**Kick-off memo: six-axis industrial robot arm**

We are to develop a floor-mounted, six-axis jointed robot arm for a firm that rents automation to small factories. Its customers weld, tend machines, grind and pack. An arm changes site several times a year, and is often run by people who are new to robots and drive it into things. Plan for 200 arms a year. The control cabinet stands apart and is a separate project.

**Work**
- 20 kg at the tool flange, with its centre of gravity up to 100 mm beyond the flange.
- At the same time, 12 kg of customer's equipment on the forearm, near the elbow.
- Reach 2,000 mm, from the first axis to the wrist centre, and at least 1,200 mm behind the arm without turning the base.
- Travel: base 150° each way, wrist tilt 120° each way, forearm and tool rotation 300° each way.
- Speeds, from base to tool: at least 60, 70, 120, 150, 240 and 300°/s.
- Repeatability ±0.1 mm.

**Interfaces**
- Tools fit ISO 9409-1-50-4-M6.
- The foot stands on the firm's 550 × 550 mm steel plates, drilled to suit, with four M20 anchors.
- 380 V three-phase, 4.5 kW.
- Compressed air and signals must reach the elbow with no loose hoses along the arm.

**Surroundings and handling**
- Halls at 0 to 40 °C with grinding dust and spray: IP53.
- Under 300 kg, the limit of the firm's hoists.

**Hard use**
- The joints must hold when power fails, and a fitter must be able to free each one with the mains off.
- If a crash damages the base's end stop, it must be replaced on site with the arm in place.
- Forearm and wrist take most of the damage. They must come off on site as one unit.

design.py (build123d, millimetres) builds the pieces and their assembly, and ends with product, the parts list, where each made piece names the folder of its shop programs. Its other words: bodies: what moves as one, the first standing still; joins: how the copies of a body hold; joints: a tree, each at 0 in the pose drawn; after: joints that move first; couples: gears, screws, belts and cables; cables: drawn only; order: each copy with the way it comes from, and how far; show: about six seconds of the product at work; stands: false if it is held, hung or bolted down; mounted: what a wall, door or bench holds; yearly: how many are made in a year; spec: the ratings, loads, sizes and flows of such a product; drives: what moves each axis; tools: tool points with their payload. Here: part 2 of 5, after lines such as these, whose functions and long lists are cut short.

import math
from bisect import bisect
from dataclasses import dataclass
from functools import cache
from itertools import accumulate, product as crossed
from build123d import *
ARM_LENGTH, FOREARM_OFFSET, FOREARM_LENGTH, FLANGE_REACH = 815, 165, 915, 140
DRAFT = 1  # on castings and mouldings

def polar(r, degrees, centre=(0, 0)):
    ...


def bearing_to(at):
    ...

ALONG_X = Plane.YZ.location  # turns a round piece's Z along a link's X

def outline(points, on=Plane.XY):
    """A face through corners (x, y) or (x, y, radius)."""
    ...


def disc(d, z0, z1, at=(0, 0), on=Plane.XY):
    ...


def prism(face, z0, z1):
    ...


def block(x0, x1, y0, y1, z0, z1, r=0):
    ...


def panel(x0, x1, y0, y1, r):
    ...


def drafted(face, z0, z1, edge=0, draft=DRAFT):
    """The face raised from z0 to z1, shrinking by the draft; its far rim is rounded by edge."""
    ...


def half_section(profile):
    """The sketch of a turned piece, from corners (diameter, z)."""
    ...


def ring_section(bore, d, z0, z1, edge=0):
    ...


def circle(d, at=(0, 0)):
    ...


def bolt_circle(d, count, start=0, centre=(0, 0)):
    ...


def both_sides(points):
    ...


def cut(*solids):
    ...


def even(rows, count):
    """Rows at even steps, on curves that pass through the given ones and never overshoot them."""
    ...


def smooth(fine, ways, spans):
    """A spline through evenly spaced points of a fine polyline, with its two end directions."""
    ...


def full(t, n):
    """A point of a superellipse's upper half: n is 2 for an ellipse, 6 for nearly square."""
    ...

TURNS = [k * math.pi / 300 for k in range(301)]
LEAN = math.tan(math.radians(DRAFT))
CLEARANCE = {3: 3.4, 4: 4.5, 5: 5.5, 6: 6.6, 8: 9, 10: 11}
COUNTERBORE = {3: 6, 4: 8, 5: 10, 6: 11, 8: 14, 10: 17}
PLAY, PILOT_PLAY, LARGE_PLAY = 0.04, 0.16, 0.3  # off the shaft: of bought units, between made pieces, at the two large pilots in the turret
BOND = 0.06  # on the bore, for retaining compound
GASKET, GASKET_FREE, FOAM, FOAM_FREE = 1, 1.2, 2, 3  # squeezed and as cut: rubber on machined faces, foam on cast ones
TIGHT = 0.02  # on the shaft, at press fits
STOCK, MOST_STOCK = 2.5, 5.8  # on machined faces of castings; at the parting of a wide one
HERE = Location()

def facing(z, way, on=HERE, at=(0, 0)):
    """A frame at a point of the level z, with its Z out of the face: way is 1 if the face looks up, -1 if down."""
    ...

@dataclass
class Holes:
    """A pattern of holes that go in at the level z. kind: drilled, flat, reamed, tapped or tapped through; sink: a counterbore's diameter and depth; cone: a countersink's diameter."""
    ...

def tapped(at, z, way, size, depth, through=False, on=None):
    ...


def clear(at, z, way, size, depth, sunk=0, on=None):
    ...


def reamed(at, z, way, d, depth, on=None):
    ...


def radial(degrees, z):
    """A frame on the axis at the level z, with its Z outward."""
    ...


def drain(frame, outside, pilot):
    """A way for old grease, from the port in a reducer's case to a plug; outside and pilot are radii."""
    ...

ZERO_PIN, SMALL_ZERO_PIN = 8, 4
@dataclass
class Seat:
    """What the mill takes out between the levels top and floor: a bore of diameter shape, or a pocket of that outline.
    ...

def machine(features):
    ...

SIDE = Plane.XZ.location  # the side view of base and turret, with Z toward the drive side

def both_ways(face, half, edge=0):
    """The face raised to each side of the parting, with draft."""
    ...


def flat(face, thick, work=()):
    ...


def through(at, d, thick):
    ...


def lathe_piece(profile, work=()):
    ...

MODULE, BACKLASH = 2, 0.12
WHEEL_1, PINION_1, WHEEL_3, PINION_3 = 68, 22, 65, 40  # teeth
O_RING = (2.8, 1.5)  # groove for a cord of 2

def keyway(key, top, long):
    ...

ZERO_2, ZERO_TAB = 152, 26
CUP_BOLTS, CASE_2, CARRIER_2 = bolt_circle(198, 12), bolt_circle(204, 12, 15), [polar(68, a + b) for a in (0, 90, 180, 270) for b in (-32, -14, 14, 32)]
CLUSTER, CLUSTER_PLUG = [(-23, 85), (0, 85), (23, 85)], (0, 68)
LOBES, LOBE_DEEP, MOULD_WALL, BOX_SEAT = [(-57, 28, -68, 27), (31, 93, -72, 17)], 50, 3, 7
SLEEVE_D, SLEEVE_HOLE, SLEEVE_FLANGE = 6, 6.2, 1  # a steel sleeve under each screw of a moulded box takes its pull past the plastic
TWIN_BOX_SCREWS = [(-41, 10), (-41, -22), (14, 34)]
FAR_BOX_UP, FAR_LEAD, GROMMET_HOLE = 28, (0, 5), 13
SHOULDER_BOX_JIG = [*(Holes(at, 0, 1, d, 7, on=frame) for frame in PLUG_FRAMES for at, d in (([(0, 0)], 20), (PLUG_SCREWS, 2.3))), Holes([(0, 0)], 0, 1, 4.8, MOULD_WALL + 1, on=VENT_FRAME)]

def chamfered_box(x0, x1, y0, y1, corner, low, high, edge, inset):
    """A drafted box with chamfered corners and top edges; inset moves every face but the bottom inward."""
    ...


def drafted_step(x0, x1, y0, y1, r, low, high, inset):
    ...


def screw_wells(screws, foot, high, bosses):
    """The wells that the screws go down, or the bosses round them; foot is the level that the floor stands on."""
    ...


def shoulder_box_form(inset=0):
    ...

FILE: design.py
@cache
def make_shoulder_box():
    with BuildPart() as box:
        add(shoulder_box_form())
        cut(shoulder_box_form(MOULD_WALL))
        machine(SHOULDER_BOX_JIG)
    return box.part


def box_floor(form, window, screws):
    """The plate that closes a moulded box; the motor's encoder and sockets come through its window."""
    rim = Face(form.faces().sort_by(Axis.Z)[0].outer_wire())
    return flat(Pos(0, 0, -rim.center().Z) * rim - window, MOULD_WALL, [through(screws, SLEEVE_HOLE, MOULD_WALL)])


@cache
def make_shoulder_box_floor():
    return box_floor(shoulder_box_form(), outline([(x, y, 8) for x, y in ((-25, -51), (24, -51), (24, 23), (-25, 23))]), TWIN_BOX_SCREWS)


# ---------------------------------------------------------------- upper arm and axis 3
ARM_HALF, HUB_D, ELBOW_D, ARM_WALL = 100, 280, 210, 8
BEAM = [(70, 113), (780, 90)]  # half depth at the parting
ARM_SLOT = (-65, 35)  # the elbow housing's lug lies between these faces
SLOT_END = [(504, 130), (588, 0), (584, -130)]
KEYHOLE_D, KEYHOLE_END, KEYHOLE_FLOOR, GEAR_LID_END, GEAR_LID = 180, 634, 76, 655, 8
LEAD_3 = (645, -34)  # where the cable of motor 3 comes out
WEB_2 = (-12, 10)  # the wall in the hub that reducer 2 is bolted to
ELBOW_AT = (ARM_LENGTH, 0)
MOTOR_3_AT = (ARM_LENGTH - MODULE * (WHEEL_3 + PINION_3) / 2, 0)
OUTPUT_3, HUB_3_SEAT, HUB_3_TOP = 33, 50, 62  # hub on the carrier of reducer 3
# Each of the three faces that carry axis 3 holds 1,980 N m or more by friction; a pilot centres it, and a diamond pin clocks it
HUB_3_BOLTS, CASE_3, CARRIER_3 = bolt_circle(136, 16, 11.25), bolt_circle(147, 16, 11.25), [polar(46, a + b) for a in (0, 120, 240) for b in (-30, -10, 10, 30)]
HUB_3_DOWEL, CASE_3_DOWEL, CARRIER_3_DOWEL = (0, 66), (0, 73.5), polar(46, 60)
PIN_HEAD, PIN_SHANK, PIN_HOLE_DEEP = (6, 7), (4, 6), 8  # locating pins DIN 6321: diameter and length
GEAR_LID_SCREWS = [*(polar(82, a, ELBOW_AT) for a in (8, -52, 52, 115, -115)), *both_sides([(662, 28)])]
GEAR_LID_DOWELS = [polar(82, a, ELBOW_AT) for a in (85, -85)]  # a round pin and a diamond pin fix the centres of the spur pair
TRUNNION_3_SEAT, TRUNNION_3_D, TRUNNION_3_BOLTS = -77, 52, bolt_circle(70, 4, 45)  # far side
# On the far side a raised cover holds the harness's loop, from a clamp in the cheek to the trunnion
ELBOW_COVER_FLOOR, ELBOW_COVER_D, ELBOW_COVER_REAR, ELBOW_COVER_HIGH, ELBOW_COVER_SEAT = -97, 120, ARM_LENGTH - 70, 30, 12
ELBOW_COVER_SCREWS = both_sides([polar(54, 45, ELBOW_AT), polar(54, 135, (ELBOW_COVER_REAR, 0))])
CLAMP_AT, CLAMP_SCREWS = facing(ARM_SLOT[0] - ARM_WALL, -1, at=(722, 0)), both_sides([(0, 28)])
# Buffers of axis 3: the housing's web meets one on the slot's end, its tail one under a shelf across the slot
BUFFER, SHELF = (50, 30), (580, 640, -72, -60)
BUFFER_SEATS = [Pos(*SLOT_END[1]) * Rot(0, 0, bearing_to(tuple(Vector(SLOT_END[0]) - Vector(SLOT_END[1]))) - 90) * Pos(0, 64) * ALONG_X, Pos(613, SHELF[2]) * Rot(90, 0, 0)]
ZERO_3, DRAIN_2 = 84, radial(-90, -1)
BRACKET_HOLES = [(442, 64), (456, -78)]
DUCT_TURN, DUCT_LEVEL = -31, 92.5  # where the duct of motor 3 comes back through the rim
STRIP_SIZE, STRIP_START, STRIP_LAND = (490, 28, 10), 182, 10
STRIP_SCREWS = [(x, 0) for x in (30, 175, 320, 462)]
BEAM_TAPER = math.degrees(math.atan2(BEAM[0][1] - BEAM[1][1], BEAM[1][0] - BEAM[0][0]))
STRIP = Pos(*BEAM[0]) * Rot(0, 0, -BEAM_TAPER) * Pos(STRIP_START - BEAM[0][0], -4.6, -76) * Rot(-90 - DRAFT, 0, 0)


def arm_outline(inset=0):
    (x0, h0), (x1, h1) = BEAM
    with BuildSketch() as side:
        Circle(HUB_D / 2 + 1 - inset)
        with Locations(ELBOW_AT):
            Circle(ELBOW_D / 2 + 1 - inset)
        Polygon((x0, inset - h0), (x1, inset - h1), (x1, h1 - inset), (x0, h0 - inset), align=None)
        fillet(side.vertices().filter_by(lambda v: abs(v.Y) > 10), 40 + inset)
    return side.face()


def keyhole(inset=0, end=KEYHOLE_END):
    wide = lambda x: 48 + (x - KEYHOLE_END) * 0.11 - inset
    with BuildSketch() as side:
        with Locations(ELBOW_AT):
            Circle(KEYHOLE_D / 2 - inset)
        add(outline([(end + inset, -wide(end), 16 - inset), (780, -wide(780)), (780, wide(780)), (end + inset, wide(end), 16 - inset)]))
        fillet(side.vertices().filter_by(lambda v: 740 < v.X < 790), 12 + inset)
    return side.face()


def elbow_oval(inset=0):
    with BuildSketch() as side:
        SlotCenterPoint(((ELBOW_COVER_REAR + ARM_LENGTH) / 2, 0), ELBOW_AT, ELBOW_COVER_D - 2 * inset)
    return side.face()


def arm_slot(grow=0):
    side = outline([*((x - 1.2 * grow, y) for x, y in SLOT_END), (ARM_LENGTH + 135, -130), (ARM_LENGTH + 135, 130)])
    return prism(side, ARM_SLOT[0] - grow, ARM_SLOT[1] + grow)


@cache
def arm_outer():
    with BuildPart() as arm:
        add(both_ways(arm_outline(), ARM_HALF, 8))
        add(drafted(outline([(722, 70), (742, 70), (742, 94, 4), (722, 94, 4)]), ARM_SLOT[1] - 5, ARM_HALF - 1))  # zero mark
        cut(arm_slot(), drafted(keyhole(-2), ARM_HALF + 1, KEYHOLE_FLOOR + STOCK, draft=2))
        add(block(*SHELF, ARM_SLOT[0] - 1, ARM_SLOT[1] + 1))
        cut(drafted(outline([(586, -27, 2), (602, -27, 2), (602, 23, 2), (586, 23, 2)]), ARM_HALF + 1, ARM_HALF - 3.5, draft=8))  # pocket of the zero plate
        cut(STRIP * block(-12, STRIP_SIZE[0] + 12, -20, 40, 0, 12, 6))  # land of the strip
        with Locations((152, 0, ARM_HALF + 66)):  # dished clearance beside the hub
            Sphere(75, rotation=(90, 0, 0), mode=Mode.SUBTRACT)
    return arm.part


@cache
def arm_room():
    inner = ARM_HALF - ARM_WALL
    with BuildPart() as room:
        extrude(arm_outline(ARM_WALL + 1), inner, both=True)
        cut(arm_slot(ARM_WALL), block(735, 1000, -150, 150, 0, 120), prism(keyhole(-10), KEYHOLE_FLOOR - 8, 120), disc(104, 0, 120, MOTOR_3_AT))
        cut(disc(HUB_D - 10, WEB_2[0], WEB_2[1] + STOCK), disc(120, -82, -120), disc(80, inner - 8, 120, (152, 0)))
        cut(block(116, 124, -125, 125, WEB_2[0], 120), block(60, 124, -125, 125, *WEB_2))  # shuts the hub's open side off from the beam
        cut(*(disc(16, inner - 10, 120, p) for p in BRACKET_HOLES))
        cut(disc(92, -50, TRUNNION_3_SEAT - STOCK, ELBOW_AT), STRIP * block(-14, STRIP_SIZE[0] + 18, -22, 44, -STRIP_LAND, 20))
        cut(STRIP * disc(12, -16, 2, STRIP_SCREWS[-1]))  # the last hole is blind, beside the slot's wall
        cut(*(disc(16, -86, -120, p) for p in ELBOW_COVER_SCREWS), BUFFER_SEATS[0] * disc(26, -18, 0))
        cut(disc(22, -84, -120, (ZERO_2, 0)), disc(30, -60, -120, (ARM_LENGTH, -ZERO_3)))
        for x in (300, 420):  # ribs round the inside
            cut(Plane.YZ.location * (block(-150, 150, -150, 150, x, x + 8) - block(-70, 70, -74, 74, x - 1, x + 9, 20)))
        add([disc(228, WEB_2[1] + STOCK, 130), disc(181, WEB_2[0] - 5, 20), disc(88, -70, -130)])
        add([disc(115, 20, 60, ELBOW_AT), disc(147, HUB_3_SEAT + STOCK, 130, ELBOW_AT), disc(83, HUB_3_SEAT + STOCK, 130, MOTOR_3_AT)])
        add([STRIP * block(a + 14, b - 14, -7, 7, -24, 0, 6.5) for (a, _), (b, _) in zip(STRIP_SCREWS[:2], STRIP_SCREWS[1:])])  # slots to lay in the harness
        add([disc(45, -55, -90, ELBOW_AT), prism(elbow_oval(13), -84, -130)])
    return room.part


ARM_WORK = [
    Seat("seat of reducer 2", 224, WEB_2[1] + STOCK, WEB_2[1]),
    Seat("pilot of reducer 2", 186, WEB_2[1], WEB_2[0] - 1, fit=True),
    Seat("ledge of the gear lid", keyhole(), KEYHOLE_FLOOR + STOCK, KEYHOLE_FLOOR),
    Seat("room of the wheel", 152, KEYHOLE_FLOOR, HUB_3_SEAT, ELBOW_AT),
    Seat("room of the pinion", 88, KEYHOLE_FLOOR, HUB_3_SEAT, MOTOR_3_AT),
    Seat("pilot of the elbow hub", 120, HUB_3_SEAT, ARM_SLOT[1] - 1, ELBOW_AT, fit=True, lead=0.5),
    Seat("seat of the shoulder bearing", 100 + BOND, -ARM_HALF, 10 - ARM_HALF, fit=True, lead=0.5),
    Seat("shoulder behind the bearing", 94, 10 - ARM_HALF, -81),
    Seat("recess of the elbow cover", elbow_oval(), -ARM_HALF, ELBOW_COVER_FLOOR),
    Seat("seat of the elbow trunnion", 86, TRUNNION_3_SEAT - STOCK, TRUNNION_3_SEAT, ELBOW_AT),
    Seat("pilot of the elbow trunnion", TRUNNION_3_D, TRUNNION_3_SEAT, ARM_SLOT[0] + 1, ELBOW_AT, fit=True, lead=0.5),
    tapped(CASE_2, WEB_2[1], 1, 10, WEB_2[1] - WEB_2[0], True),
    tapped(HUB_3_BOLTS, HUB_3_SEAT, 1, 6, HUB_3_SEAT - ARM_SLOT[1], True, Pos(*ELBOW_AT)),
    reamed([HUB_3_DOWEL], HUB_3_SEAT, 1, PIN_SHANK[0], PIN_HOLE_DEEP, Pos(*ELBOW_AT)),
    tapped(GEAR_LID_SCREWS, KEYHOLE_FLOOR, 1, 4, 10),
    reamed(GEAR_LID_DOWELS, KEYHOLE_FLOOR, 1, PIN_SHANK[0], PIN_HOLE_DEEP),
    Holes([LEAD_3], KEYHOLE_FLOOR, 1, GROMMET_HOLE, 9),
    tapped(BRACKET_HOLES, ARM_HALF, 1, 6, 9),
    tapped(TRUNNION_3_BOLTS, TRUNNION_3_SEAT, -1, 5, ARM_SLOT[0] - TRUNNION_3_SEAT, True, Pos(*ELBOW_AT)),
    tapped(ELBOW_COVER_SCREWS, ELBOW_COVER_FLOOR, -1, 4, 11, True),
    tapped(CLAMP_SCREWS, 0, 1, 5, ARM_WALL, True, CLAMP_AT),
    reamed([(ZERO_2, 0)], -ARM_HALF, -1, ZERO_PIN, 10),
    reamed([(ARM_LENGTH, -ZERO_3)], -ARM_HALF, -1, ZERO_PIN, ARM_HALF + ARM_SLOT[0]),
]
# Three holes in the far wall screw the casting to the machine's table, the same way for both sides; they are plugged afterwards
ARM_CLAMPING = [tapped(both_sides([(0, 70)]), ARM_WALL - ARM_HALF, 1, 6, ARM_WALL, True), tapped([(ARM_LENGTH - 52, 0)], ARM_SLOT[0] - ARM_WALL, -1, 6, ARM_WALL, True)]
DUCT_HOLE = Pos(*ELBOW_AT) * radial(DUCT_TURN, DUCT_LEVEL)
ARM_JIG = [Holes([(0, 0)], ELBOW_D / 2, 1, 10, 18, on=DUCT_HOLE), *drain(DRAIN_2, HUB_D / 2 + 1, 90),
           tapped(STRIP_SCREWS[:-1], 0, 1, 5, STRIP_LAND, True, STRIP), tapped(STRIP_SCREWS[-1:], 0, 1, 5, 9, on=STRIP),
           *(tapped([(0, 0)], 0, 1, 8, deep, True, seat) for seat, deep in zip(BUFFER_SEATS, (18, SHELF[3] - SHELF[2])))]


@cache
def make_upper_arm():
    with BuildPart() as arm:
        add(arm_outer())
        cut(arm_room())
        machine(ARM_CLAMPING + ARM_WORK + ARM_JIG)
    return arm.part


STRIP_BEVEL = 55
STRIP_WORK = [clear(STRIP_SCREWS, STRIP_SIZE[2], 1, 5, STRIP_SIZE[2], 3)]


def make_cable_strip():
    length, wide, thick = STRIP_SIZE
    run = thick * math.tan(math.radians(STRIP_BEVEL))
    with BuildPart() as strip:
        extrude(outline([(0, 0), (length, 0), (length - run, thick), (run, thick)], Plane.XZ), wide / 2, both=True)
        machine(STRIP_WORK)
    return strip.part


def make_strip_gasket():
    length, wide, thick = STRIP_SIZE
    return flat(panel(0, length, -wide / 2, wide / 2, 2), FOAM_FREE, [through(STRIP_SCREWS, 6, FOAM_FREE)])


ELBOW_HUB = [(42, OUTPUT_3 - 2.5), (50 - PLAY, OUTPUT_3 - 2.5, 0.5), (50 - PLAY, OUTPUT_3), (120 - PILOT_PLAY, OUTPUT_3, 0.5), (120 - PILOT_PLAY, HUB_3_SEAT), (150, HUB_3_SEAT, 0.5), (150, HUB_3_TOP, 0.5), (42, HUB_3_TOP, 0.5)]
ELBOW_HUB_WORK = [clear(HUB_3_BOLTS, HUB_3_TOP, 1, 6, HUB_3_TOP - HUB_3_SEAT, 6.5), clear(CARRIER_3, HUB_3_TOP, 1, 8, HUB_3_TOP - OUTPUT_3, 9),
                  reamed([HUB_3_DOWEL], HUB_3_TOP, 1, PIN_HEAD[0], HUB_3_TOP - HUB_3_SEAT), reamed([CARRIER_3_DOWEL], HUB_3_TOP, 1, PIN_SHANK[0], HUB_3_TOP - OUTPUT_3)]
ELBOW_TRUNNION = [(40, 0, 2), (84, 0, 0.5), (84, 6, 0.5), (TRUNNION_3_D - PILOT_PLAY, 6), (TRUNNION_3_D - PILOT_PLAY, 19, 0.5), (50 - TIGHT, 19), (50 - TIGHT, 30, 1), (40, 30, 2)]
# Each cable's place in the trunnion, along and across the arm, and across it in the clamp
ELBOW_LANES = {"motor 4": (3, -9.2, -9.2), "motor 5": (3, 0, 0), "motor 6": (3, 9.2, 9.2), "elbow signals": (-5, -14.5, -17), "air": (-5, 14.5, 17)}
ELBOW_TRUNNION_WORK = [clear(TRUNNION_3_BOLTS, 0, -1, 5, 6)]
ELBOW_CLUSTER = Pos(855, -75)
GEAR_LID_WORK = [
    Seat("pilot of motor 3", 70, GEAR_LID, -0.5, MOTOR_3_AT, fit=True, lead=0.5),
    Seat("O-ring groove", 76 + O_RING[0], GEAR_LID, GEAR_LID - O_RING[1], MOTOR_3_AT, island=76 - O_RING[0]),
    reamed(GEAR_LID_DOWELS, GEAR_LID, 1, PIN_HEAD[0], GEAR_LID),
]
GEAR_LID_JIG = [
    clear(GEAR_LID_SCREWS, GEAR_LID, 1, 4, GEAR_LID),
    tapped(bolt_circle(90, 4, 45, MOTOR_3_AT), GEAR_LID, 1, 6, GEAR_LID, True),
    tapped(CLUSTER, GEAR_LID, 1, 5, GEAR_LID, True, ELBOW_CLUSTER),
    tapped([CLUSTER_PLUG], GEAR_LID, 1, 6, GEAR_LID, True, ELBOW_CLUSTER),  # grease goes in here, and leaves by the drain in the housing's lug
]


def make_elbow_hub():
    return lathe_piece(ELBOW_HUB, ELBOW_HUB_WORK)


def make_elbow_trunnion():
    return lathe_piece(ELBOW_TRUNNION, ELBOW_TRUNNION_WORK)


def gear_lid_outline():
    return keyhole(1.5, GEAR_LID_END)


def make_gear_lid():
    """It carries motor 3, and lies metal to metal on its ledge."""
    return flat(gear_lid_outline(), GEAR_LID, GEAR_LID_JIG + GEAR_LID_WORK)


ELBOW_COVER_WORK = [Seat("rim", elbow_oval(-14), -STOCK - 1, 0, open=True), clear(ELBOW_COVER_SCREWS, 0, -1, 4, ELBOW_COVER_SEAT),
                    Holes(ELBOW_COVER_SCREWS, ELBOW_COVER_HIGH, 1, 12, ELBOW_COVER_HIGH - ELBOW_COVER_SEAT, "flat")]


def elbow_cover_outer():
    return drafted(elbow_oval(0.5), -STOCK, ELBOW_COVER_HIGH, 10, 2)


def elbow_cover_room():
    return drafted(elbow_oval(5), -STOCK, ELBOW_COVER_HIGH - 4, 6, 2).cut(*(Pos(*p, -STOCK) * Solid.make_cone(8.5, 10, 34) for p in ELBOW_COVER_SCREWS))


def make_elbow_cover():
    with BuildPart() as cover:
        add(elbow_cover_outer())
        cut(elbow_cover_room())
        machine(ELBOW_COVER_WORK)
    return cover.part


MOTOR_3_BACK, ELBOW_BOX_SIDE, ELBOW_BOX_DEEP = 190, 80, 30
ELBOW_BOX_AT, ELBOW_BOX_SCREWS = Pos(*MOTOR_3_AT, MOTOR_3_BACK), [(-27.5, 0), (0, 27.5), (0, -27.5)]
DUCT_D, DUCT_WALL, KNUCKLE_D, SPIGOT_D = 42, 3, 46, 19
# The duct from the box round the end of the arm: where it starts, its knuckle and its foot. Its own XY plane holds the three.
DUCT = [Vector(755, -1, 205.5), Vector(915, -9, 182), Vector(*polar((ELBOW_D + KNUCKLE_D) / 2, DUCT_TURN, ELBOW_AT), 102)]
DUCT_AT = Plane(DUCT[0], DUCT[1] - DUCT[0], (DUCT[1] - DUCT[0]).cross(DUCT[2] - DUCT[1])).location
# The duct is open at its foot; a grommet in its spigot seals the box round the cable
DUCT_JIG = [Holes([(0, 0)], 0, -1, GROMMET_HOLE, 12, on=ALONG_X), Holes([(0, 0)], ELBOW_D / 2, -1, 16, 13, on=DUCT_AT.inverse() * DUCT_HOLE)]
ELBOW_BOX_JIG = [Holes([(0, 0)], 9, 1, SPIGOT_D, 9, on=ELBOW_BOX_AT.inverse() * DUCT_AT * ALONG_X)]


def duct_form(wall=0):
    start, knuckle, foot = (Plane(DUCT_AT).to_local_coords(p) for p in DUCT)
    spigot = SPIGOT_D - 0.3 - 2 * wall
    with BuildPart() as pipe:
        add(ALONG_X * lathe_piece([(0, wall), (spigot, wall), (spigot, 10 + wall / 2), (23 - 2 * wall, 12 + wall / 2), (40 - 2 * wall, knuckle.X), (0, knuckle.X)]))
        add(Solid.make_cylinder(DUCT_D / 2 - wall, (foot - knuckle).length, Plane(knuckle, z_dir=foot - knuckle)))
        with Locations(knuckle, foot):
            Sphere(KNUCKLE_D / 2 - wall)
    return pipe.part


def make_elbow_duct():
    with BuildPart() as pipe:
        add(duct_form())
        cut(duct_form(DUCT_WALL))
        machine(DUCT_JIG)
    return pipe.part


def elbow_box_form(inset=0):
    half = ELBOW_BOX_SIDE / 2
    with BuildPart() as box:
        add([chamfered_box(-half, half, -half, half, 6, MOULD_WALL, ELBOW_BOX_DEEP, 4, inset), drafted_step(20, half + 12, -19, 19, 4, MOULD_WALL, ELBOW_BOX_DEEP - 1, inset)])
        cut(*screw_wells(ELBOW_BOX_SCREWS, 0, ELBOW_BOX_DEEP + 1, inset))
    return box.part


def make_elbow_box():
    with BuildPart() as box:
        add(elbow_box_form())
        cut(elbow_box_form(MOULD_WALL))
        machine(ELBOW_BOX_JIG)
    return box.part


def make_elbow_box_floor():
    return box_floor(elbow_box_form(), Pos(8, 0) * SlotCenterToCenter(16, 41).face(), ELBOW_BOX_SCREWS)


# ---------------------------------------------------------------- elbow housing
LUG_D, LUG_NEAR, LUG_FAR, LUG_SEAT, HOUSING_WALL = 196, -32, 62, 2, 6  # the lug that holds reducer 3, and the wall
WEB, WEB_HALF = [(290, 112), (150, -68, 60)], 29
# The elbow housing's body: place along the forearm, bottom, top, half width, fullness.
HOUSING = [(-230, 150, 222, 50, 3), (-218, 136, 231, 61, 3.2), (-182, 122, 238, 72, 3.6), (-140, 115, 243, 78, 4), (-40, 110, 253, 82, 4), (45, 110, 256, 82, 4),
           (95, 106, 249, 80, 3.4), (160, 98, 238, 76, 2.6), (205, 94, 236, 74, 2.2), (270, 91, 239, 74, 2), (355, 88, 242, 77, 2), (410, 86, 244, 79, 2)]
LOAD_BOSSES, BOSS_D = [(378, 253), (212, 250), (-28, 277)], 30
CAP_FRONT, CAP_UNDER, CAP_GASKET, CAP_FOAM, CAP_WALL = -82, 146, 8, 12, 4  # the foam is squeezed to the gasket's gap, by a third
CAP_SCREWS, BLOCK_SCREWS, CAP_WELL = both_sides([(-112, 58), (-192, 36)]), both_sides([(-150, 24)]), 15
SEAT_4, PILOT_4, FLANGE_4 = 405, 121, bolt_circle(132, 12)  # pilot and bolts
BENCH_BOLTS, HOUSING_BOLTS = FLANGE_4[::6], [p for k, p in enumerate(FLANGE_4) if k % 6]  # two hold reducer 4 in its housing on the bench, ten go on into the elbow
DRAIN_3 = radial(180, 9)
SIDE_HOLE = (376, FOREARM_OFFSET + 3)
AXIS_4 = Pos(SEAT_4, FOREARM_OFFSET, 0) * ALONG_X  # in the forearm's frame
FROM_ABOVE = Rot(-90, 0, 0)  # Z along the forearm's Y


def housing_section(x, y0, y1, half, n):
    y, high, lean = (y0 + y1) / 2, (y1 - y0) / 2, LEAN * min(n - 2, 1)
    return Wire([smooth([Vector(x, y + (high - lean * half * s) * c, side * half * s) for c, s in (full(t, n) for t in TURNS)], [(0, -lean, side), (0, -lean, -side)], 12) for side in (1, -1)])


@cache
def housing_body(wall=0):
    rows = [(x + wall * (k == 0) + wall / 2 * (k == 1), y0 + wall, y1 - wall, half - wall, n) for k, (x, y0, y1, half, n) in enumerate(HOUSING)]
    return Solid.make_loft([housing_section(*row) for row in even(rows, 24)])


def web_outline(inset=0):
    (x0, y0), (x1, y1, r) = WEB
    return outline([(x0 - inset, y0 + inset), (x0 - inset, 150), (-40, 150), (-40, 0), (0, inset - LUG_D / 2 + 8), (x1 - inset, y1 + inset, r)])


def notch(grow=0):
    return block(-270, CAP_FRONT - grow, CAP_UNDER + grow, 290, -110, 110)


@cache
def housing_outer():
    r = LUG_D / 2 + 1
    with BuildSketch() as lug:
        with BuildLine():
            ThreePointArc(polar(r, 168), (0, -r), polar(r, 12))
            Polyline(polar(r, 12), polar(130, 102, polar(r, 12)), polar(130, 78, polar(r, 168)), polar(r, 168))
        make_face()
    with BuildPart() as housing:
        add(housing_body())
        add([both_ways(web_outline(), WEB_HALF, 12), drafted(lug.face(), 0, LUG_NEAR, 2), drafted(lug.face(), 0, LUG_FAR, 6)])
        add([FROM_ABOVE * disc(BOSS_D, 225, top, (x, 0)) for x, top in LOAD_BOSSES])
        add(both_ways(outline([(-300, -150), (SEAT_4 + 4, -150), (SEAT_4 + 4, 320), (-300, 320)]), 100), mode=Mode.INTERSECT)
        cut(notch())
    return housing.part


@cache
def housing_room():
    with BuildPart() as room:
        add(housing_body(HOUSING_WALL))
        add(prism(web_outline(8), 8 - WEB_HALF, WEB_HALF - 8) - block(-100, LUG_D / 2, -120, 200, -50, 50))
        cut(block(SEAT_4 - 22, 450, 0, 300, -100, 100), disc(18, -64, -90, SIDE_HOLE))
        cut(*(FROM_ABOVE * disc(BOSS_D, top - 26, 300, (x, 0)) for x, top in LOAD_BOSSES))
        cut(*(FROM_ABOVE * disc(12, 100, CAP_UNDER, p) for p in CAP_SCREWS + BLOCK_SCREWS))
        add(AXIS_4 * disc(PILOT_4 - 5, -30, 45))
        add([disc(164, -62, LUG_SEAT - STOCK), disc(128, -10, 40), disc(140, 33, 50), disc(54, 45, 92), block(-26, 26, 40, 160, 33, 51, 8)])
    return room.part


HOUSING_WORK = [
    Seat("seat of reducer 3", 161, LUG_SEAT - STOCK, LUG_SEAT),
    Seat("pilot of reducer 3", 133, LUG_SEAT, 34, fit=True, lead=0.5),
    Seat("seat of the elbow bearing", 65 + BOND, LUG_FAR, LUG_FAR - 7, fit=True, lead=0.5),
    Seat("shoulder behind the bearing", 60, LUG_FAR - 7, 49),
    Seat("front face", 170, 5, 0, open=True, on=AXIS_4),
    Seat("pilot of drive 4", PILOT_4, 0, -23, fit=True, lead=1, on=AXIS_4),
    tapped(CASE_3, LUG_SEAT, -1, 6, 18),
    reamed([CASE_3_DOWEL], LUG_SEAT, -1, PIN_SHANK[0], PIN_HOLE_DEEP),
    reamed([(-ZERO_3, 0)], LUG_FAR, 1, ZERO_PIN, 10),
    tapped(HOUSING_BOLTS, 0, 1, 5, 15.5, on=AXIS_4),
    tapped([SIDE_HOLE], -79, -1, 4, 8),
]
HOUSING_JIG = [*(tapped([(x, 0)], top, 1, 8, 14, on=FROM_ABOVE) for x, top in LOAD_BOSSES), tapped(CAP_SCREWS, CAP_UNDER, 1, 4, 8.5, on=FROM_ABOVE),
               tapped(BLOCK_SCREWS, CAP_UNDER, 1, 4, 10, on=FROM_ABOVE), *drain(DRAIN_3, LUG_D / 2 + 1, 64)]


@cache
def make_elbow_housing():
    with BuildPart() as housing:
        add(housing_outer())
        cut(housing_room())
        machine(HOUSING_WORK + HOUSING_JIG)
    return housing.part


CAP_PAD, CAP_PAD_FACE, CAP_PAD_SIZE = (-170, 203), -79, (76, 62)
CAP_PAD_SCREWS = [(x * 31, y * 24) for x in (1, -1) for y in (1, -1)]
CAP_GLAND = Pos(-236, 206, 0) * Rot(0, 0, -20) * Rot(0, -90, 0)
CAP_PLATE = facing(CAP_PAD_FACE, -1, at=CAP_PAD)


def pad_outline(inset=0):
    w, h = (v / 2 - inset for v in CAP_PAD_SIZE)
    return outline([(x * w, y * h, 6) for x, y in ((-1, -1), (1, -1), (1, 1), (-1, 1))])


@cache
def cap_outer():
    with BuildPart() as cap:
        add(housing_body() & both_ways(outline([(HOUSING[0][0] + 0.1, 100), (0, 100), (0, 300), (HOUSING[0][0] + 0.1, 300)]), 100))
        add([CAP_PLATE * drafted(pad_outline(-1.4), CAP_PAD_FACE, 0), CAP_GLAND * disc(42, -30, 0)])
        add(notch(CAP_GASKET), mode=Mode.INTERSECT)
        add([FROM_ABOVE * disc(13, CAP_UNDER, CAP_UNDER + 12, p) for p in CAP_SCREWS])
    return cap.part


@cache
def cap_room():
    with BuildPart() as room:
        add([housing_body(CAP_WALL), CAP_PLATE * prism(pad_outline(4), CAP_PAD_FACE + 12, -10), CAP_GLAND * disc(33, -30, -CAP_WALL)])
        add(notch(CAP_GASKET - 3), mode=Mode.INTERSECT)
        cut(block(-270, 0, 100, CAP_UNDER + CAP_GASKET + CAP_WALL, -110, 110) - housing_body(11))  # a flange that bears on the gasket
        cut(CAP_PLATE * prism(pad_outline(1), -11, 5))
        add(CAP_PLATE * disc(48, -20, 30))
        for x, z in CAP_SCREWS:  # the wall of each screw's well, from its foot to the roof, and a web from it to the side
            cut(FROM_ABOVE * disc(CAP_WELL, CAP_UNDER, 260, (x, z)), FROM_ABOVE * block(x - 4, x + 4, z, 1.9 * z, CAP_UNDER + CAP_GASKET, CAP_UNDER + 22))
    return room.part


CAP_WORK = [Holes(CAP_SCREWS, 245, 1, 8.5, 245 - CAP_UNDER - 13.5, "flat", on=FROM_ABOVE)]
CAP_JIG = [clear(CAP_SCREWS, CAP_UNDER, -1, 4, 14, on=FROM_ABOVE), Holes([(0, 0)], 0, 1, 20.5, CAP_WALL, on=CAP_GLAND), tapped(CAP_PAD_SCREWS, 0, 1, 3, 7, on=CAP_PLATE)]


@cache
def make_elbow_cap():
    with BuildPart() as cap:
        add(cap_outer())
        cut(cap_room())
        machine(CAP_WORK + CAP_JIG)
    return cap.part


def make_cap_plate():
    return flat(pad_outline(), 2, [through(CAP_PAD_SCREWS, 3.4, 2), through([(0, 0)], 32.5, 2)])


def make_plate_gasket():
    return flat(pad_outline() - circle(48), FOAM_FREE, [through(CAP_PAD_SCREWS, 3.4, FOAM_FREE)])


def gasket_band(level, keep, outer=0.3, inner=9):
    """The flat gasket that lies on the cut wall of the housing in the plane level, as far as the box keep."""
    def rim(inset):
        face = section(housing_body(inset), level, mode=Mode.PRIVATE).face()
        return level.to_local_coords(face)
    return (rim(outer) - rim(inner)) & keep


def make_cap_gasket_low():
    level = Plane(FROM_ABOVE * Pos(0, 0, CAP_UNDER))
    return flat(gasket_band(level, outline([(-300, -99), (CAP_FRONT, -99), (CAP_FRONT, 99), (-300, 99)])).face(), CAP_FOAM)


def make_cap_gasket_front():
    level = Plane.YZ.offset(CAP_FRONT - CAP_GASKET)
    return flat(gasket_band(level, outline([(CAP_UNDER + CAP_GASKET, -99), (300, -99), (300, 99), (CAP_UNDER + CAP_GASKET, 99)])).face(), CAP_FOAM)


# ---------------------------------------------------------------- drive 4 and forearm, along the forearm from the seat of drive 4
TUBE_D, NECK_D, RING_REAR, RING_WIDE, RING_SHEET, TUBE_END = 158, 162, 35, 16, 2, 148
# The forearm runs in the crossed roller bearing of reducer 4 alone, centred on its output by the hub
REDUCER_4_SEAT, OUTPUT_4_FACE, HUB_4_D, HUB_4_WEB, HUB_4_END = 10, 35, 142, 44, 52
STATOR_SEAT, MOTOR_4_END, SHIELD_BACK, SHIELD_D, BRAKE_4_LONG, ENCODER_4_LONG = -34, -63, -73, 118, 20, 14
OUTPUT_4, INPUT_4 = bolt_circle(72, 12), bolt_circle(45, 6)  # bolt circles of reducer 4
SHIELD_BOLTS, BRAKE_4_BOLTS, TIE_BOLTS = bolt_circle(109, 4, 45), bolt_circle(73, 3), bolt_circle(130, 8, 22.5)
LEAD_HOLE_4, ENCODER_LEAD_4 = (-44.5, 0), (0, 28)
DRIVE_HOUSING = [(100, MOTOR_4_END, 0.5), (SHIELD_D, MOTOR_4_END, 0.5), (SHIELD_D, -28), (PILOT_4 - PILOT_PLAY, -28, 1), (PILOT_4 - PILOT_PLAY, 0), (TUBE_D, 0, 0.5), (TUBE_D, RING_REAR, 0.5),
                 (148, RING_REAR, 0.5), (148, REDUCER_4_SEAT), (115, REDUCER_4_SEAT, 0.5), (115, -24), (96.5, -24), (96.5, STATOR_SEAT), (100, STATOR_SEAT)]
DRIVE_HOUSING_WORK = [tapped(BENCH_BOLTS, REDUCER_4_SEAT, 1, 5, REDUCER_4_SEAT, True), clear(HOUSING_BOLTS, REDUCER_4_SEAT, 1, 5, REDUCER_4_SEAT), tapped(SHIELD_BOLTS, MOTOR_4_END, -1, 4, 10)]
DRIVE_HOUSING_JIG = [reamed([(0, 0)], TUBE_D / 2, 1, SMALL_ZERO_PIN, 5.5, radial(90, 28)),
                     *(tapped([(0, 0)], TUBE_D / 2, 1, 4, 5.5, True, radial(turn, z)) for z, turn in ((14, -70), (22, -108)))]  # for a dress-pack bracket
# The brake's hub and the encoder's ring sit on two flats
ROTOR_END, ROTOR_FLATS, ROTOR_BEARING = SHIELD_BACK - BRAKE_4_LONG - ENCODER_4_LONG + 2, 32, (35, 47, 7)
ROTOR_SHAFT = [(28, -29.5), (54, -29.5), (54, -26, 0.5), (66, -26, 0.5), (66, STATOR_SEAT + 2), (62 - PLAY, STATOR_SEAT + 2), (62 - PLAY, -54, 0.5), (37.5, -54), (37.5, SHIELD_BACK + 9),
               (35 + TIGHT / 2, SHIELD_BACK + 9), (35 + TIGHT / 2, SHIELD_BACK + 2), (35 - PLAY, SHIELD_BACK), (35 - PLAY, ROTOR_END, 0.5), (28, ROTOR_END, 0.5)]
ROTOR_SHAFT_WORK = [clear(INPUT_4, -29.5, 1, 4, 24.5),
                    *(Seat("flat", outline([(-32, s * (ROTOR_FLATS - PLAY) / 2), (32, s * (ROTOR_FLATS - PLAY) / 2), (32, s * 45), (-32, s * 45)]), ROTOR_END, SHIELD_BACK - 0.5) for s in (1, -1))]

END_SHIELD = [(43, SHIELD_BACK), (SHIELD_D, SHIELD_BACK, 0.5), (SHIELD_D, MOTOR_4_END), (100 - 2 * PLAY, MOTOR_4_END), (100 - 2 * PLAY, MOTOR_4_END + 3, 0.5),
              (ROTOR_BEARING[1] + BOND, MOTOR_4_END + 3, 0.5), (ROTOR_BEARING[1] + BOND, SHIELD_BACK + 2), (43, SHIELD_BACK + 2)]
END_SHIELD_WORK = [clear(SHIELD_BOLTS, SHIELD_BACK, -1, 4, 10), tapped(BRAKE_4_BOLTS, SHIELD_BACK, -1, 3, 8), Holes([LEAD_HOLE_4], SHIELD_BACK, -1, 7.5, 13)]
GUARD_4_D, GUARD_4_WALL, GUARD_4_ENDS = 26, 1.5, (-116, HUB_4_WEB)  # shields the wrist's cables from the fast rotor
# Forearm and wrist come off the hub as one, at twelve countersunk screws under the two halves of the bright ring
COUPLING = [radial(15 + 30 * k, HUB_4_WEB) for k in range(12)]
TUBE_SEAT = TUBE_D / 2 - RING_SHEET
FOREARM_HUB = [(GUARD_4_D + 0.1, OUTPUT_4_FACE, 0.5), (97, OUTPUT_4_FACE), (97, OUTPUT_4_FACE - 2, 0.3), (HUB_4_D - PLAY, OUTPUT_4_FACE - 2, 0.5), (HUB_4_D - PLAY, HUB_4_END, 1),
               (100, HUB_4_END, 0.5), (100, HUB_4_WEB), (GUARD_4_D + 0.1, HUB_4_WEB, 0.5)]
FOREARM_HUB_WORK = [clear(OUTPUT_4, HUB_4_WEB, 1, 5, HUB_4_WEB - OUTPUT_4_FACE)]
FOREARM_HUB_JIG = [tapped([(0, 0)], HUB_4_D / 2, 1, 5, 12, on=frame) for frame in COUPLING]
FOREARM_TUBE = [(HUB_4_D, RING_REAR + 1, 0.5), (2 * TUBE_SEAT, RING_REAR + 1, 0.5), (2 * TUBE_SEAT, HUB_4_END), (TUBE_D, HUB_4_END, 0.5), (NECK_D, TUBE_END, 0.5),
                (148, TUBE_END, 0.5), (148, 68), (112, 68, 2), (112, HUB_4_END, 0.5), (HUB_4_D, HUB_4_END)]
FOREARM_TUBE_WORK = [clear(TIE_BOLTS, HUB_4_END, -1, 6, 16, 7)]
TUBE_CLAMPING = both_sides([(0, 65)])  # holes to screw it to the mill's plate
RING_GAP, RING_SCREW_TURN, RING_LEVEL = 0.5, 5, RING_REAR + 0.5  # degrees from the seam to the end of a half, and to its screw; its rear edge
RING_SCREWS = [radial(turn, RING_LEVEL + RING_WIDE / 2) for turn in (RING_SCREW_TURN, 180 - RING_SCREW_TURN)]
RING_HOLES = [clear([(0, 0)], TUBE_D / 2, 1, 3, RING_SHEET + 0.5, on=frame) for frame in RING_SCREWS]
RING_HALVES = [HERE, Rot(0, 0, 180)]
FOREARM_TUBE_JIG = [clear(TUBE_CLAMPING, HUB_4_END, -1, 6, 16), *(Holes([(0, 0)], TUBE_SEAT, 1, CLEARANCE[5], 6.5, on=frame, cone=11.8) for frame in COUPLING), reamed([(0, 0)], TUBE_D / 2 + 0.2, 1, SMALL_ZERO_PIN, 6, radial(90, 60)),
                    *(tapped([(0, 0)], TUBE_SEAT, 1, 3, 6.5, True, half * frame) for half in RING_HALVES for frame in RING_SCREWS)]


def make_drive_housing():
    return lathe_piece(DRIVE_HOUSING, DRIVE_HOUSING_WORK + DRIVE_HOUSING_JIG)


def make_bright_ring():
    with BuildPart() as half:
        revolve(Rot(0, 0, RING_GAP) * ring_section(2 * TUBE_SEAT, TUBE_D, RING_LEVEL, RING_LEVEL + RING_WIDE), revolution_arc=180 - 2 * RING_GAP)
        machine(RING_HOLES)
    return half.part


def make_rotor_shaft():
    return lathe_piece(ROTOR_SHAFT, ROTOR_SHAFT_WORK)


def make_end_shield():
    return lathe_piece(END_SHIELD, END_SHIELD_WORK)


def make_guard_tube_4():
    with BuildPart() as tube:
        revolve(ring_section(GUARD_4_D - 2 * GUARD_4_WALL, GUARD_4_D, *GUARD_4_ENDS))
    return tube.part


GUARD_BUSH_D, GUARD_BUSH = 80, 5  # the brake's screws clamp through steel sleeves in its three slots, metal to metal


def make_guard_bush():
    """Carries the guard tube's free end, which would else touch the rotor; the encoder's lead passes a side hole."""
    with BuildSketch() as bush:
        Circle(GUARD_BUSH_D / 2)
        Circle((GUARD_4_D + 0.4) / 2, mode=Mode.SUBTRACT)
        with Locations(*(Location(at, bearing_to(at)) * Pos(SLEEVE_HOLE / 2, 0) for at in BRAKE_4_BOLTS)):
            SlotCenterToCenter(SLEEVE_HOLE, SLEEVE_HOLE, mode=Mode.SUBTRACT)
    return flat(bush.face(), GUARD_BUSH, [through(both_sides([ENCODER_LEAD_4]), 9, GUARD_BUSH)])


def make_forearm_hub():
    return lathe_piece(FOREARM_HUB, FOREARM_HUB_WORK + FOREARM_HUB_JIG)


def make_forearm_tube():
    return lathe_piece(FOREARM_TUBE, FOREARM_TUBE_WORK + FOREARM_TUBE_JIG)


# ---------------------------------------------------------------- fork and wrist, about the wrist centre
NECK_REAR = SEAT_4 + TUBE_END - FOREARM_LENGTH
FORK_HALF, FORK_SLOT, FORK_ROOT, FORK_WALL, BELT_FLOOR, COVER_HALF = 68, 50, -130, 6, 58, 92
OVAL_END, OVAL_REAR, OVAL_WAIST = 74.5, -178, 520  # radius of the ends, centre of the rear one, radius of the hollow in the lower edge
COVER_SCREWS, COVER_SEAT = both_sides([(6, 69), (-196, 67)]), 79
PULLEY_TEETH, BELT_PITCH, BELT_TEETH, BELT_WIDE, BELT_LEVEL = 28, 5, 100, 9, 78.5  # HTD 5M
BELT_CENTRES = (BELT_TEETH - PULLEY_TEETH) * BELT_PITCH / 2
MOTOR_5_AT, MOTOR_6_AT = ((-math.sqrt(BELT_CENTRES ** 2 - y * y), y) for y in (30.5, -30.5))
MOTOR_PLATE_THICK, MOTOR_PLATE_SCREWS = 4, [(44, 12), (44, -20), (-43, -20)]
MOTOR_5_PLATE, MOTOR_6_PLATE = facing(BELT_FLOOR, 1, at=MOTOR_5_AT), facing(-BELT_FLOOR, -1, at=MOTOR_6_AT)
OUTPUT_5, FLANGE_5_SEAT, FLANGE_5, OUTPUT_5_BOLTS, INPUT_5 = 28, 39, bolt_circle(84, 12), bolt_circle(46, 8, 22.5), bolt_circle(27.5, 6)  # seat and bolt circles of reducer 5
BEARING_5_TOP, BEARING_CAP_SCREWS = -60, bolt_circle(112, 4, 45)
ROOT_OPENING, ROOT_SCREWS = 70, [(43, 0), (-43, 0)]  # for the core, and to plug in the wrist's motors
NECK = Pos(NECK_REAR, 0, 0) * ALONG_X
ROOT = Pos(FORK_ROOT, 0, 0) * ALONG_X
CLIP_SCREW, ZERO_5 = (67, 0), (69, 0)  # a clip on each side of the spigot holds a motor's cable


def oval(inset=0):
    """Side view of the fork's cheeks and covers: two round ends, a straight top and a hollow lower edge."""
    r, hollow = OVAL_END - inset, math.degrees(math.acos(-OVAL_REAR / 2 / (OVAL_END + OVAL_WAIST)))
    low_front, low_rear = polar(r, 180 + hollow), polar(r, -hollow, (OVAL_REAR, 0))
    with BuildSketch() as side:
        with BuildLine():
            ThreePointArc(low_front, (r, 0), (0, r))
            Line((0, r), (OVAL_REAR, r))
            ThreePointArc((OVAL_REAR, r), (OVAL_REAR - r, 0), low_rear)
            RadiusArc(low_rear, low_front, OVAL_WAIST + inset)
        make_face()
    return side.face() if side.face().normal_at().Z > 0 else -side.face()


def belt_room(inset):
    """The outline inside the rim, which steps in round the screws."""
    with BuildSketch() as room:
        add(oval(inset))
        with Locations(*COVER_SCREWS, ZERO_5):
            Circle(5, mode=Mode.SUBTRACT)
    return room.face()


def neck(wall=0):
    rear = NECK_REAR + (20 if wall else -STOCK)
    with BuildSketch() as half:
        with BuildLine():
            Spline((rear, NECK_D / 2 - wall), (-305, 78.5 - wall), (-265, 73 - wall), (-228 - wall, 54 - wall), tangents=[(1, 0), (1, -1)])
            Polyline((-228 - wall, 54 - wall), (-228 - wall, 0), (rear, 0), (rear, NECK_D / 2 - wall))
        make_face()
    return Solid.revolve(half.face(), 360, Axis.X)


@cache
def fork_outer():
    with BuildPart() as fork:
        spigot = NECK * disc(153, -10, 0) & both_ways(outline([(NECK_REAR + x, y) for x, y in ((-9, -90), (9, -90), (9, 90), (-9, 90))]), 90)
        add([neck(), spigot, both_ways(oval(-1), FORK_HALF + STOCK)])
        cut(SIDE * block(FORK_ROOT, 120, -FORK_SLOT, FORK_SLOT, -100, 100, 6))
        add(disc(104, OUTPUT_5 + 4, FORK_SLOT + 1))
        for side in (1, -1):
            pocket = drafted(belt_room(FORK_WALL), side * (FORK_HALF + STOCK + 1), side * (BELT_FLOOR + STOCK), draft=1.5)
            cut(pocket if side > 0 else pocket - disc(122, -50, BEARING_5_TOP - STOCK))
    return fork.part


def motor_window(at, z0, z1):
    return block(at[0] - 33, at[0] + 33, at[1] - 31, at[1] + 31, z0, z1, 7)


@cache
def fork_room():
    with BuildPart() as room:
        add(prism(oval(FORK_WALL - 1), -FORK_SLOT, FORK_SLOT) & block(-300, FORK_ROOT - FORK_WALL - 2, -99, 99, -99, 99))
        add([neck(FORK_WALL), NECK * disc(96, 60, 150), NECK * disc(116, -40, 25), ROOT * disc(ROOT_OPENING, -15, 15)])
        add([motor_window(MOTOR_5_AT, 40, 100), motor_window(MOTOR_6_AT, -40, -100), disc(69, 20, 50), disc(86.5, FLANGE_5_SEAT + STOCK, 100), disc(95, -40, -100)])
        add([disc(44, -40, -100, MOTOR_5_AT), disc(44, 40, 100, MOTOR_6_AT)])  # each encoder stands through the other cheek
    return room.part


def plate_outline(grow=0):
    return outline([(-50 - grow, -31 - grow, 5 + grow), (51 + grow, -31 - grow, 5 + grow), (51 + grow, 29 + grow / 2, 5 + grow), (-28 - grow, 29 + grow / 2, 5 + grow), (-50 - grow, 0, 5 + grow)])


FORK_WORK = [
    *(Seat("rim for the cover", oval(-3), s * (FORK_HALF + 9), s * FORK_HALF) for s in (1, -1)),
    *(Seat("seat of a motor plate", plate_outline(3), STOCK, 0, on=frame) for frame in (MOTOR_5_PLATE, MOTOR_6_PLATE)),
    Seat("seat of reducer 5", 91.5, BELT_FLOOR + STOCK, FLANGE_5_SEAT),
    Seat("pilot of reducer 5", 74, FLANGE_5_SEAT, OUTPUT_5 + 3, fit=True, lead=0.5),
    Seat("seat of the bearing cap", 124, BEARING_5_TOP - STOCK, BEARING_5_TOP),
    Seat("seat of the wrist bearing", 100 + BOND, BEARING_5_TOP, 1 - FORK_SLOT, fit=True, lead=0.5),
    Seat("end of the spigot", 170, -10, -5, open=True, on=NECK),
    Seat("spigot for the tube", 170, -5, 0, island=148 - PILOT_PLAY, fit=True, open=True, on=NECK),
    *(tapped(COVER_SCREWS, s * FORK_HALF, s, 4, 11) for s in (1, -1)),
    *(tapped([at], 0, 1, 4, BELT_FLOOR - FORK_SLOT, at[0] < 0, frame) for at in MOTOR_PLATE_SCREWS for frame in (MOTOR_5_PLATE, MOTOR_6_PLATE)),
    tapped(FLANGE_5, FLANGE_5_SEAT, 1, 3, 7, True),
    tapped(BEARING_CAP_SCREWS, BEARING_5_TOP, -1, 4, 10, True),
    tapped(TIE_BOLTS, -5, -1, 6, 18, on=NECK),
    tapped([CLIP_SCREW, (-CLIP_SCREW[0], 0)], -5, -1, 5, 9, on=NECK),
    reamed([ZERO_5], FORK_HALF, 1, SMALL_ZERO_PIN, FORK_HALF - FORK_SLOT),
]
FORK_JIG = [tapped(ROOT_SCREWS, 0, 1, 4, FORK_WALL + 2, True, ROOT)]


@cache
def make_fork():
    with BuildPart() as fork:
        add(fork_outer())
        cut(fork_room())
        machine(FORK_WORK + FORK_JIG)
    return fork.part


COVER_UNDER, COVER_WALL, COVER_EDGE = FORK_HALF + GASKET, 4, 11


def cover_work(side):
    return [Seat("rim", oval(-14), side * (COVER_UNDER - STOCK - 1), side * COVER_UNDER, open=True),
            clear(COVER_SCREWS, side * COVER_UNDER, -side, 4, COVER_SEAT - COVER_UNDER), Holes(COVER_SCREWS, side * COVER_HALF, side, 11, COVER_HALF - COVER_SEAT, "flat")]


def crown(inset, low, top):
    knee = top - COVER_EDGE + inset / 2
    return drafted(oval(inset), low, knee, draft=2) + drafted(oval(inset + (knee - low) * math.tan(math.radians(2))), knee, top, 8 - inset, draft=38)


def cover_outer():
    return crown(0, COVER_UNDER - STOCK, COVER_HALF)


def cover_room():
    bosses = [Pos(*p, COVER_UNDER - STOCK) * Solid.make_cone(8, 9.5, 30) for p in COVER_SCREWS]
    return crown(COVER_WALL + 0.5, COVER_UNDER - STOCK, COVER_HALF - COVER_WALL).cut(*bosses)


def make_wrist_cover_far():
    with BuildPart() as cover:
        add(cover_outer())
        cut(cover_room())
        machine(cover_work(1))
    return cover.part


def make_wrist_cover_near():
    with BuildPart() as cover:
        add(cover_outer())
        cut(cover_room())
        mirror(about=Plane.XY, mode=Mode.REPLACE)
        machine(cover_work(-1))
    return cover.part


def make_cover_gasket():
    return flat(oval(0.5) - belt_room(FORK_WALL), GASKET_FREE, [through(COVER_SCREWS, 4.5, GASKET_FREE)])


MOTOR_PLATE_WORK = [tapped(bolt_circle(70, 4, 45), MOTOR_PLATE_THICK, 1, 4, MOTOR_PLATE_THICK, True)]


def make_motor_plate():
    with BuildSketch() as plate:
        add(plate_outline())
        Circle(25.2, mode=Mode.SUBTRACT)
        with Locations(*MOTOR_PLATE_SCREWS):  # slots, to tension the belt
            SlotOverall(7.5, 4.5, mode=Mode.SUBTRACT)
    return flat(plate.face(), MOTOR_PLATE_THICK, MOTOR_PLATE_WORK)


ROOT_EDGE = (-52, 52, -41, 41, 12)


def make_root_cover():
    return flat(panel(*ROOT_EDGE), 2, [through(ROOT_SCREWS, 4.5, 2)])


def make_root_gasket():
    return flat(panel(*ROOT_EDGE) - circle(ROOT_OPENING), FOAM_FREE, [through(ROOT_SCREWS, 4.5, FOAM_FREE)])


def make_bearing_cap():
    return flat(circle(122) - circle(95), 2, [through(BEARING_CAP_SCREWS, 4.5, 2)])


PULLEY_R = PULLEY_TEETH * BELT_PITCH / (2 * math.pi)
PULLEY_D, GROOVE_D, GROOVE_DEEP = 2 * PULLEY_R - 1.14, 3.2, 2.2  # HTD 5M
SMALL_SHAFT, SMALL_KEY, SMALL_KEY_TOP, PULLEY_FOOT = 14, 5, 9.3, 64
PULLEY = [(SMALL_SHAFT, 0, 0.3), (19, 0), (22, 1), (26, 1), (26, 7), (48, 7, 0.3), (48, 8.5, 0.3), (PULLEY_D, 8.5), (PULLEY_D, 20), (20, 20), (20, 16), (SMALL_SHAFT, 16)]
# The outer flange comes off to change the belt; its boss is the washer of the shaft's screw
PULLEY_FLANGE, PULLEY_SCREW_SEAT = [(0, 16), (19.6, 16, 0.3), (19.6, 20.2), (48, 20.2, 0.3), (48, 21.6, 0.3), (0, 21.6)], 18
PULLEY_FLANGE_WORK = [clear([(0, 0)], 21.6, 1, 5, 5.6, 21.6 - PULLEY_SCREW_SEAT)]
REDUCER_PULLEY = [(21, 0), (34, 0), (34, -5, 0.3), (PULLEY_D, -5), (PULLEY_D, 5.5), (48, 5.5, 0.3), (48, 7.5, 0.3), (35, 7.5, 0.3), (35, 4), (21, 4, 0.3)]
REDUCER_PULLEY_WORK = [clear(INPUT_5, 4, 1, 3, 4)]
PULLEY_TOOTHED, REDUCER_PULLEY_TOOTHED = (20, 8.5), (-5, 5.5)


def pulley(profile, toothed, work=()):
    with BuildPart() as wheel:
        revolve(half_section(profile))
        with BuildSketch(Plane.XY.offset(min(toothed))):
            with PolarLocations(PULLEY_D / 2 - GROOVE_DEEP + 4, PULLEY_TEETH):
                SlotOverall(8, GROOVE_D)
        extrude(amount=abs(toothed[1] - toothed[0]), mode=Mode.SUBTRACT)
        machine(work)
    return wheel.part


def make_pulley():
    with BuildPart() as wheel:
        add(pulley(PULLEY, PULLEY_TOOTHED))
        cut(keyway(SMALL_KEY, SMALL_KEY_TOP, 22))
    return wheel.part


def make_pulley_flange():
    return lathe_piece(PULLEY_FLANGE, PULLEY_FLANGE_WORK)


def make_reducer_pulley():
    return pulley(REDUCER_PULLEY, REDUCER_PULLEY_TOOTHED, REDUCER_PULLEY_WORK)


BODY_D, BODY_NEAR, BODY_FAR, BODY_STEP, SEAT_6 = 96, -36, 30, 54, 86
FLANGE_6, OUTPUT_6, INPUT_6 = bolt_circle(74, 12), [p for k, p in enumerate(bolt_circle(40, 12)) if k % 3], bolt_circle(25.5, 6)
CARTRIDGE_BOLTS = bolt_circle(66, 4, 45)
OUTPUT_6_FACE, OUTPUT_6_DOWEL, FLANGE_DOWEL = SEAT_6 + 20, (-20, 0), (4, 10)
MITRE_PLUG = facing(-BODY_D / 2, -1, ALONG_X)  # for the grease of the mitre gears
WRIST_BODY = [(0, -BODY_D / 2 - 1), (BODY_D, -BODY_D / 2 - 1), (BODY_D, SEAT_6, 0.5), (64, SEAT_6, 0.5), (64, BODY_STEP + 3), (44, BODY_STEP + 3), (44, 36), (35, 36), (35, 15), (0, 15)]
WRIST_BODY_WORK = [
    *(Seat("flat", outline([(-75, -75), (BODY_STEP, -75), (BODY_STEP, 75), (-75, 75)]), math.copysign(BODY_D / 2, z), z) for z in (BODY_NEAR, BODY_FAR)),
    Seat("round back", (outline([(-75, -75), (12, -75), (12, 75), (-75, 75)]) - Pos(50, 0) * SlotCenterToCenter(100, BODY_D + 0.4)).face(), BODY_FAR, BODY_NEAR - 0.5),
    Seat("pilot of reducer 5", 62, BODY_FAR, OUTPUT_5, fit=True, lead=0.3),
    Seat("gear room and pilot of the cartridge", 56, BODY_NEAR, 18, fit=True, lead=0.5),
    clear(OUTPUT_5_BOLTS, OUTPUT_5, 1, 4, 10),
    Holes(OUTPUT_5_BOLTS, 18, -1, COUNTERBORE[4], 4.2, "flat"),
    tapped(CARTRIDGE_BOLTS, BODY_NEAR, -1, 5, 12),
    tapped(FLANGE_6, SEAT_6, 1, 3, 10.5, on=ALONG_X),
    reamed([ZERO_5], BODY_D / 2, 1, SMALL_ZERO_PIN, 5),
]
WRIST_BODY_JIG = [tapped([(0, 0)], 0.2, 1, 10, 21, True, MITRE_PLUG)]


def make_wrist_body():
    with BuildPart() as body:
        add(ALONG_X * lathe_piece(WRIST_BODY))
        machine(WRIST_BODY_WORK + WRIST_BODY_JIG)
    return body.part


# The small bearings have C3 play, and their seals keep the mitre gears' grease off the belt. Their inner rings are pressed on first; the outer ones slide in and are bonded.
CARTRIDGE = [(24, -40), (28 + BOND, -40), (28 + BOND, -30, 0.3), (56 - PILOT_PLAY, -30, 0.5), (56 - PILOT_PLAY, BODY_NEAR), (86, BODY_NEAR, 0.5), (86, -FORK_SLOT), (80 + TIGHT / 2, -FORK_SLOT), (80 + TIGHT / 2, -PULLEY_FOOT, 1),
             (28 + BOND, -PULLEY_FOOT, 0.3), (28 + BOND, 7 - PULLEY_FOOT), (24, 7 - PULLEY_FOOT)]
CARTRIDGE_WORK = [clear(CARTRIDGE_BOLTS, -PULLEY_FOOT, -1, 5, PULLEY_FOOT + BODY_NEAR, 8)]
MITRE_MODULE, MITRE_TEETH, MITRE_BACK, MITRE_BORE, MITRE_PIN = 1.5, 20, 28, 10, 23.5
MITRE_SHAFT = [(0, 12), (MITRE_BORE - TIGHT, 12, 0.5), (MITRE_BORE - TIGHT, MITRE_BACK), (18, MITRE_BACK, 0.3), (18, 33), (15 + TIGHT / 2, 33), (15 + TIGHT / 2, PULLEY_FOOT - 0.2, 0.3),
               (SMALL_SHAFT - TIGHT, PULLEY_FOOT - 0.2), (SMALL_SHAFT - TIGHT, PULLEY_FOOT + 15.8, 0.5), (0, PULLEY_FOOT + 15.8)]
KEY_LONG, KEY_AT = 12, PULLEY_FOOT + 8
MITRE_SHAFT_WORK = [Seat("keyseat", Face(SlotOverall(KEY_LONG, SMALL_KEY - TIGHT, rotation=90).wire()), SMALL_SHAFT / 2, SMALL_SHAFT / 2 - 3, on=Pos(0, 0, KEY_AT) * ALONG_X)]
MITRE_SPACER = [(15.2, 7 - PULLEY_FOOT, 0.3), (19, 7 - PULLEY_FOOT, 0.3), (19, -40, 0.3), (15.2, -40, 0.3)]  # takes the pulley screw's pull past the balls
PIN_HOLE = Holes([(0, 0)], 12, 1, 3, 24, on=Pos(0, 0, MITRE_PIN) * ALONG_X)
MITRE_SHAFT_JIG = [PIN_HOLE, tapped([(0, 0)], PULLEY_FOOT + 15.8, 1, 5, 12)]
INPUT_6_END = SEAT_6 - 35.5
INPUT_STUB = [(0, 12), (MITRE_BORE - TIGHT, 12, 0.5), (MITRE_BORE - TIGHT, MITRE_BACK), (16, MITRE_BACK, 0.3), (16, INPUT_6_END - 4), (32, INPUT_6_END - 4, 0.3), (32, INPUT_6_END),
              (19 - PLAY, INPUT_6_END), (19 - PLAY, INPUT_6_END + 4, 0.5), (0, INPUT_6_END + 4)]
INPUT_STUB_WORK = [clear(INPUT_6, INPUT_6_END, 1, 3, 4)]
NOSE_SLEEVE = [(84.5, SEAT_6 + 0.3), (106, SEAT_6 + 0.3, 1), (106, SEAT_6 + 9, 1), (84, SEAT_6 + 9), (84, 111, 1), (64.2, 111, 0.5), (64.2, SEAT_6 + 7, 0.5), (84.5, SEAT_6 + 7)]
NOSE_FLATS = [Seat("flat, to pass between the cheeks", outline([(-45, s * (FORK_SLOT - 2)), (45, s * (FORK_SLOT - 2)), (45, s * 85), (-45, s * 85)]), SEAT_6, SEAT_6 + 10, open=True) for s in (1, -1)]
NOSE_SLEEVE_WORK = [*NOSE_FLATS, clear(FLANGE_6, 111, 1, 3, 111 - SEAT_6 - 7, 4)]
# Two rows of plugged holes, for a guard or a hose bracket: each one's frame, and the sleeve's radius there
NOSE_PLUGS = [*((radial(30 * k, SEAT_6 + 4.7), 53) for k in range(12) if k % 6 != 3), *((radial(15 + 30 * k, 107), 42) for k in range(12))]
NOSE_SLEEVE_JIG = [*(tapped([(0, 0)], r, 1, 3, 6, on=frame) for frame, r in NOSE_PLUGS), reamed([(0, 0)], 42, 1, SMALL_ZERO_PIN, 5, radial(105, 100))]
# Tool face to ISO 9409-1-50-4-M6: bolt circle 50, pilot bore 31.5, dowel hole 6. Tools centre in that bore or on the rim of 63.
# A recess centres the flange on the reducer's output; a dowel, tight in the flange and free in the output, clocks it
TOOL_FLANGE = [(0, OUTPUT_6_FACE), (54, OUTPUT_6_FACE), (54, OUTPUT_6_FACE - 2, 0.3), (60, OUTPUT_6_FACE - 2, 0.5), (60, 112), (76, 112, 1), (76, FLANGE_REACH - 8, 1), (63, FLANGE_REACH - 8),
               (63, FLANGE_REACH, 1), (31.5, FLANGE_REACH, 0.5), (31.5, FLANGE_REACH - 7), (0, FLANGE_REACH - 7)]
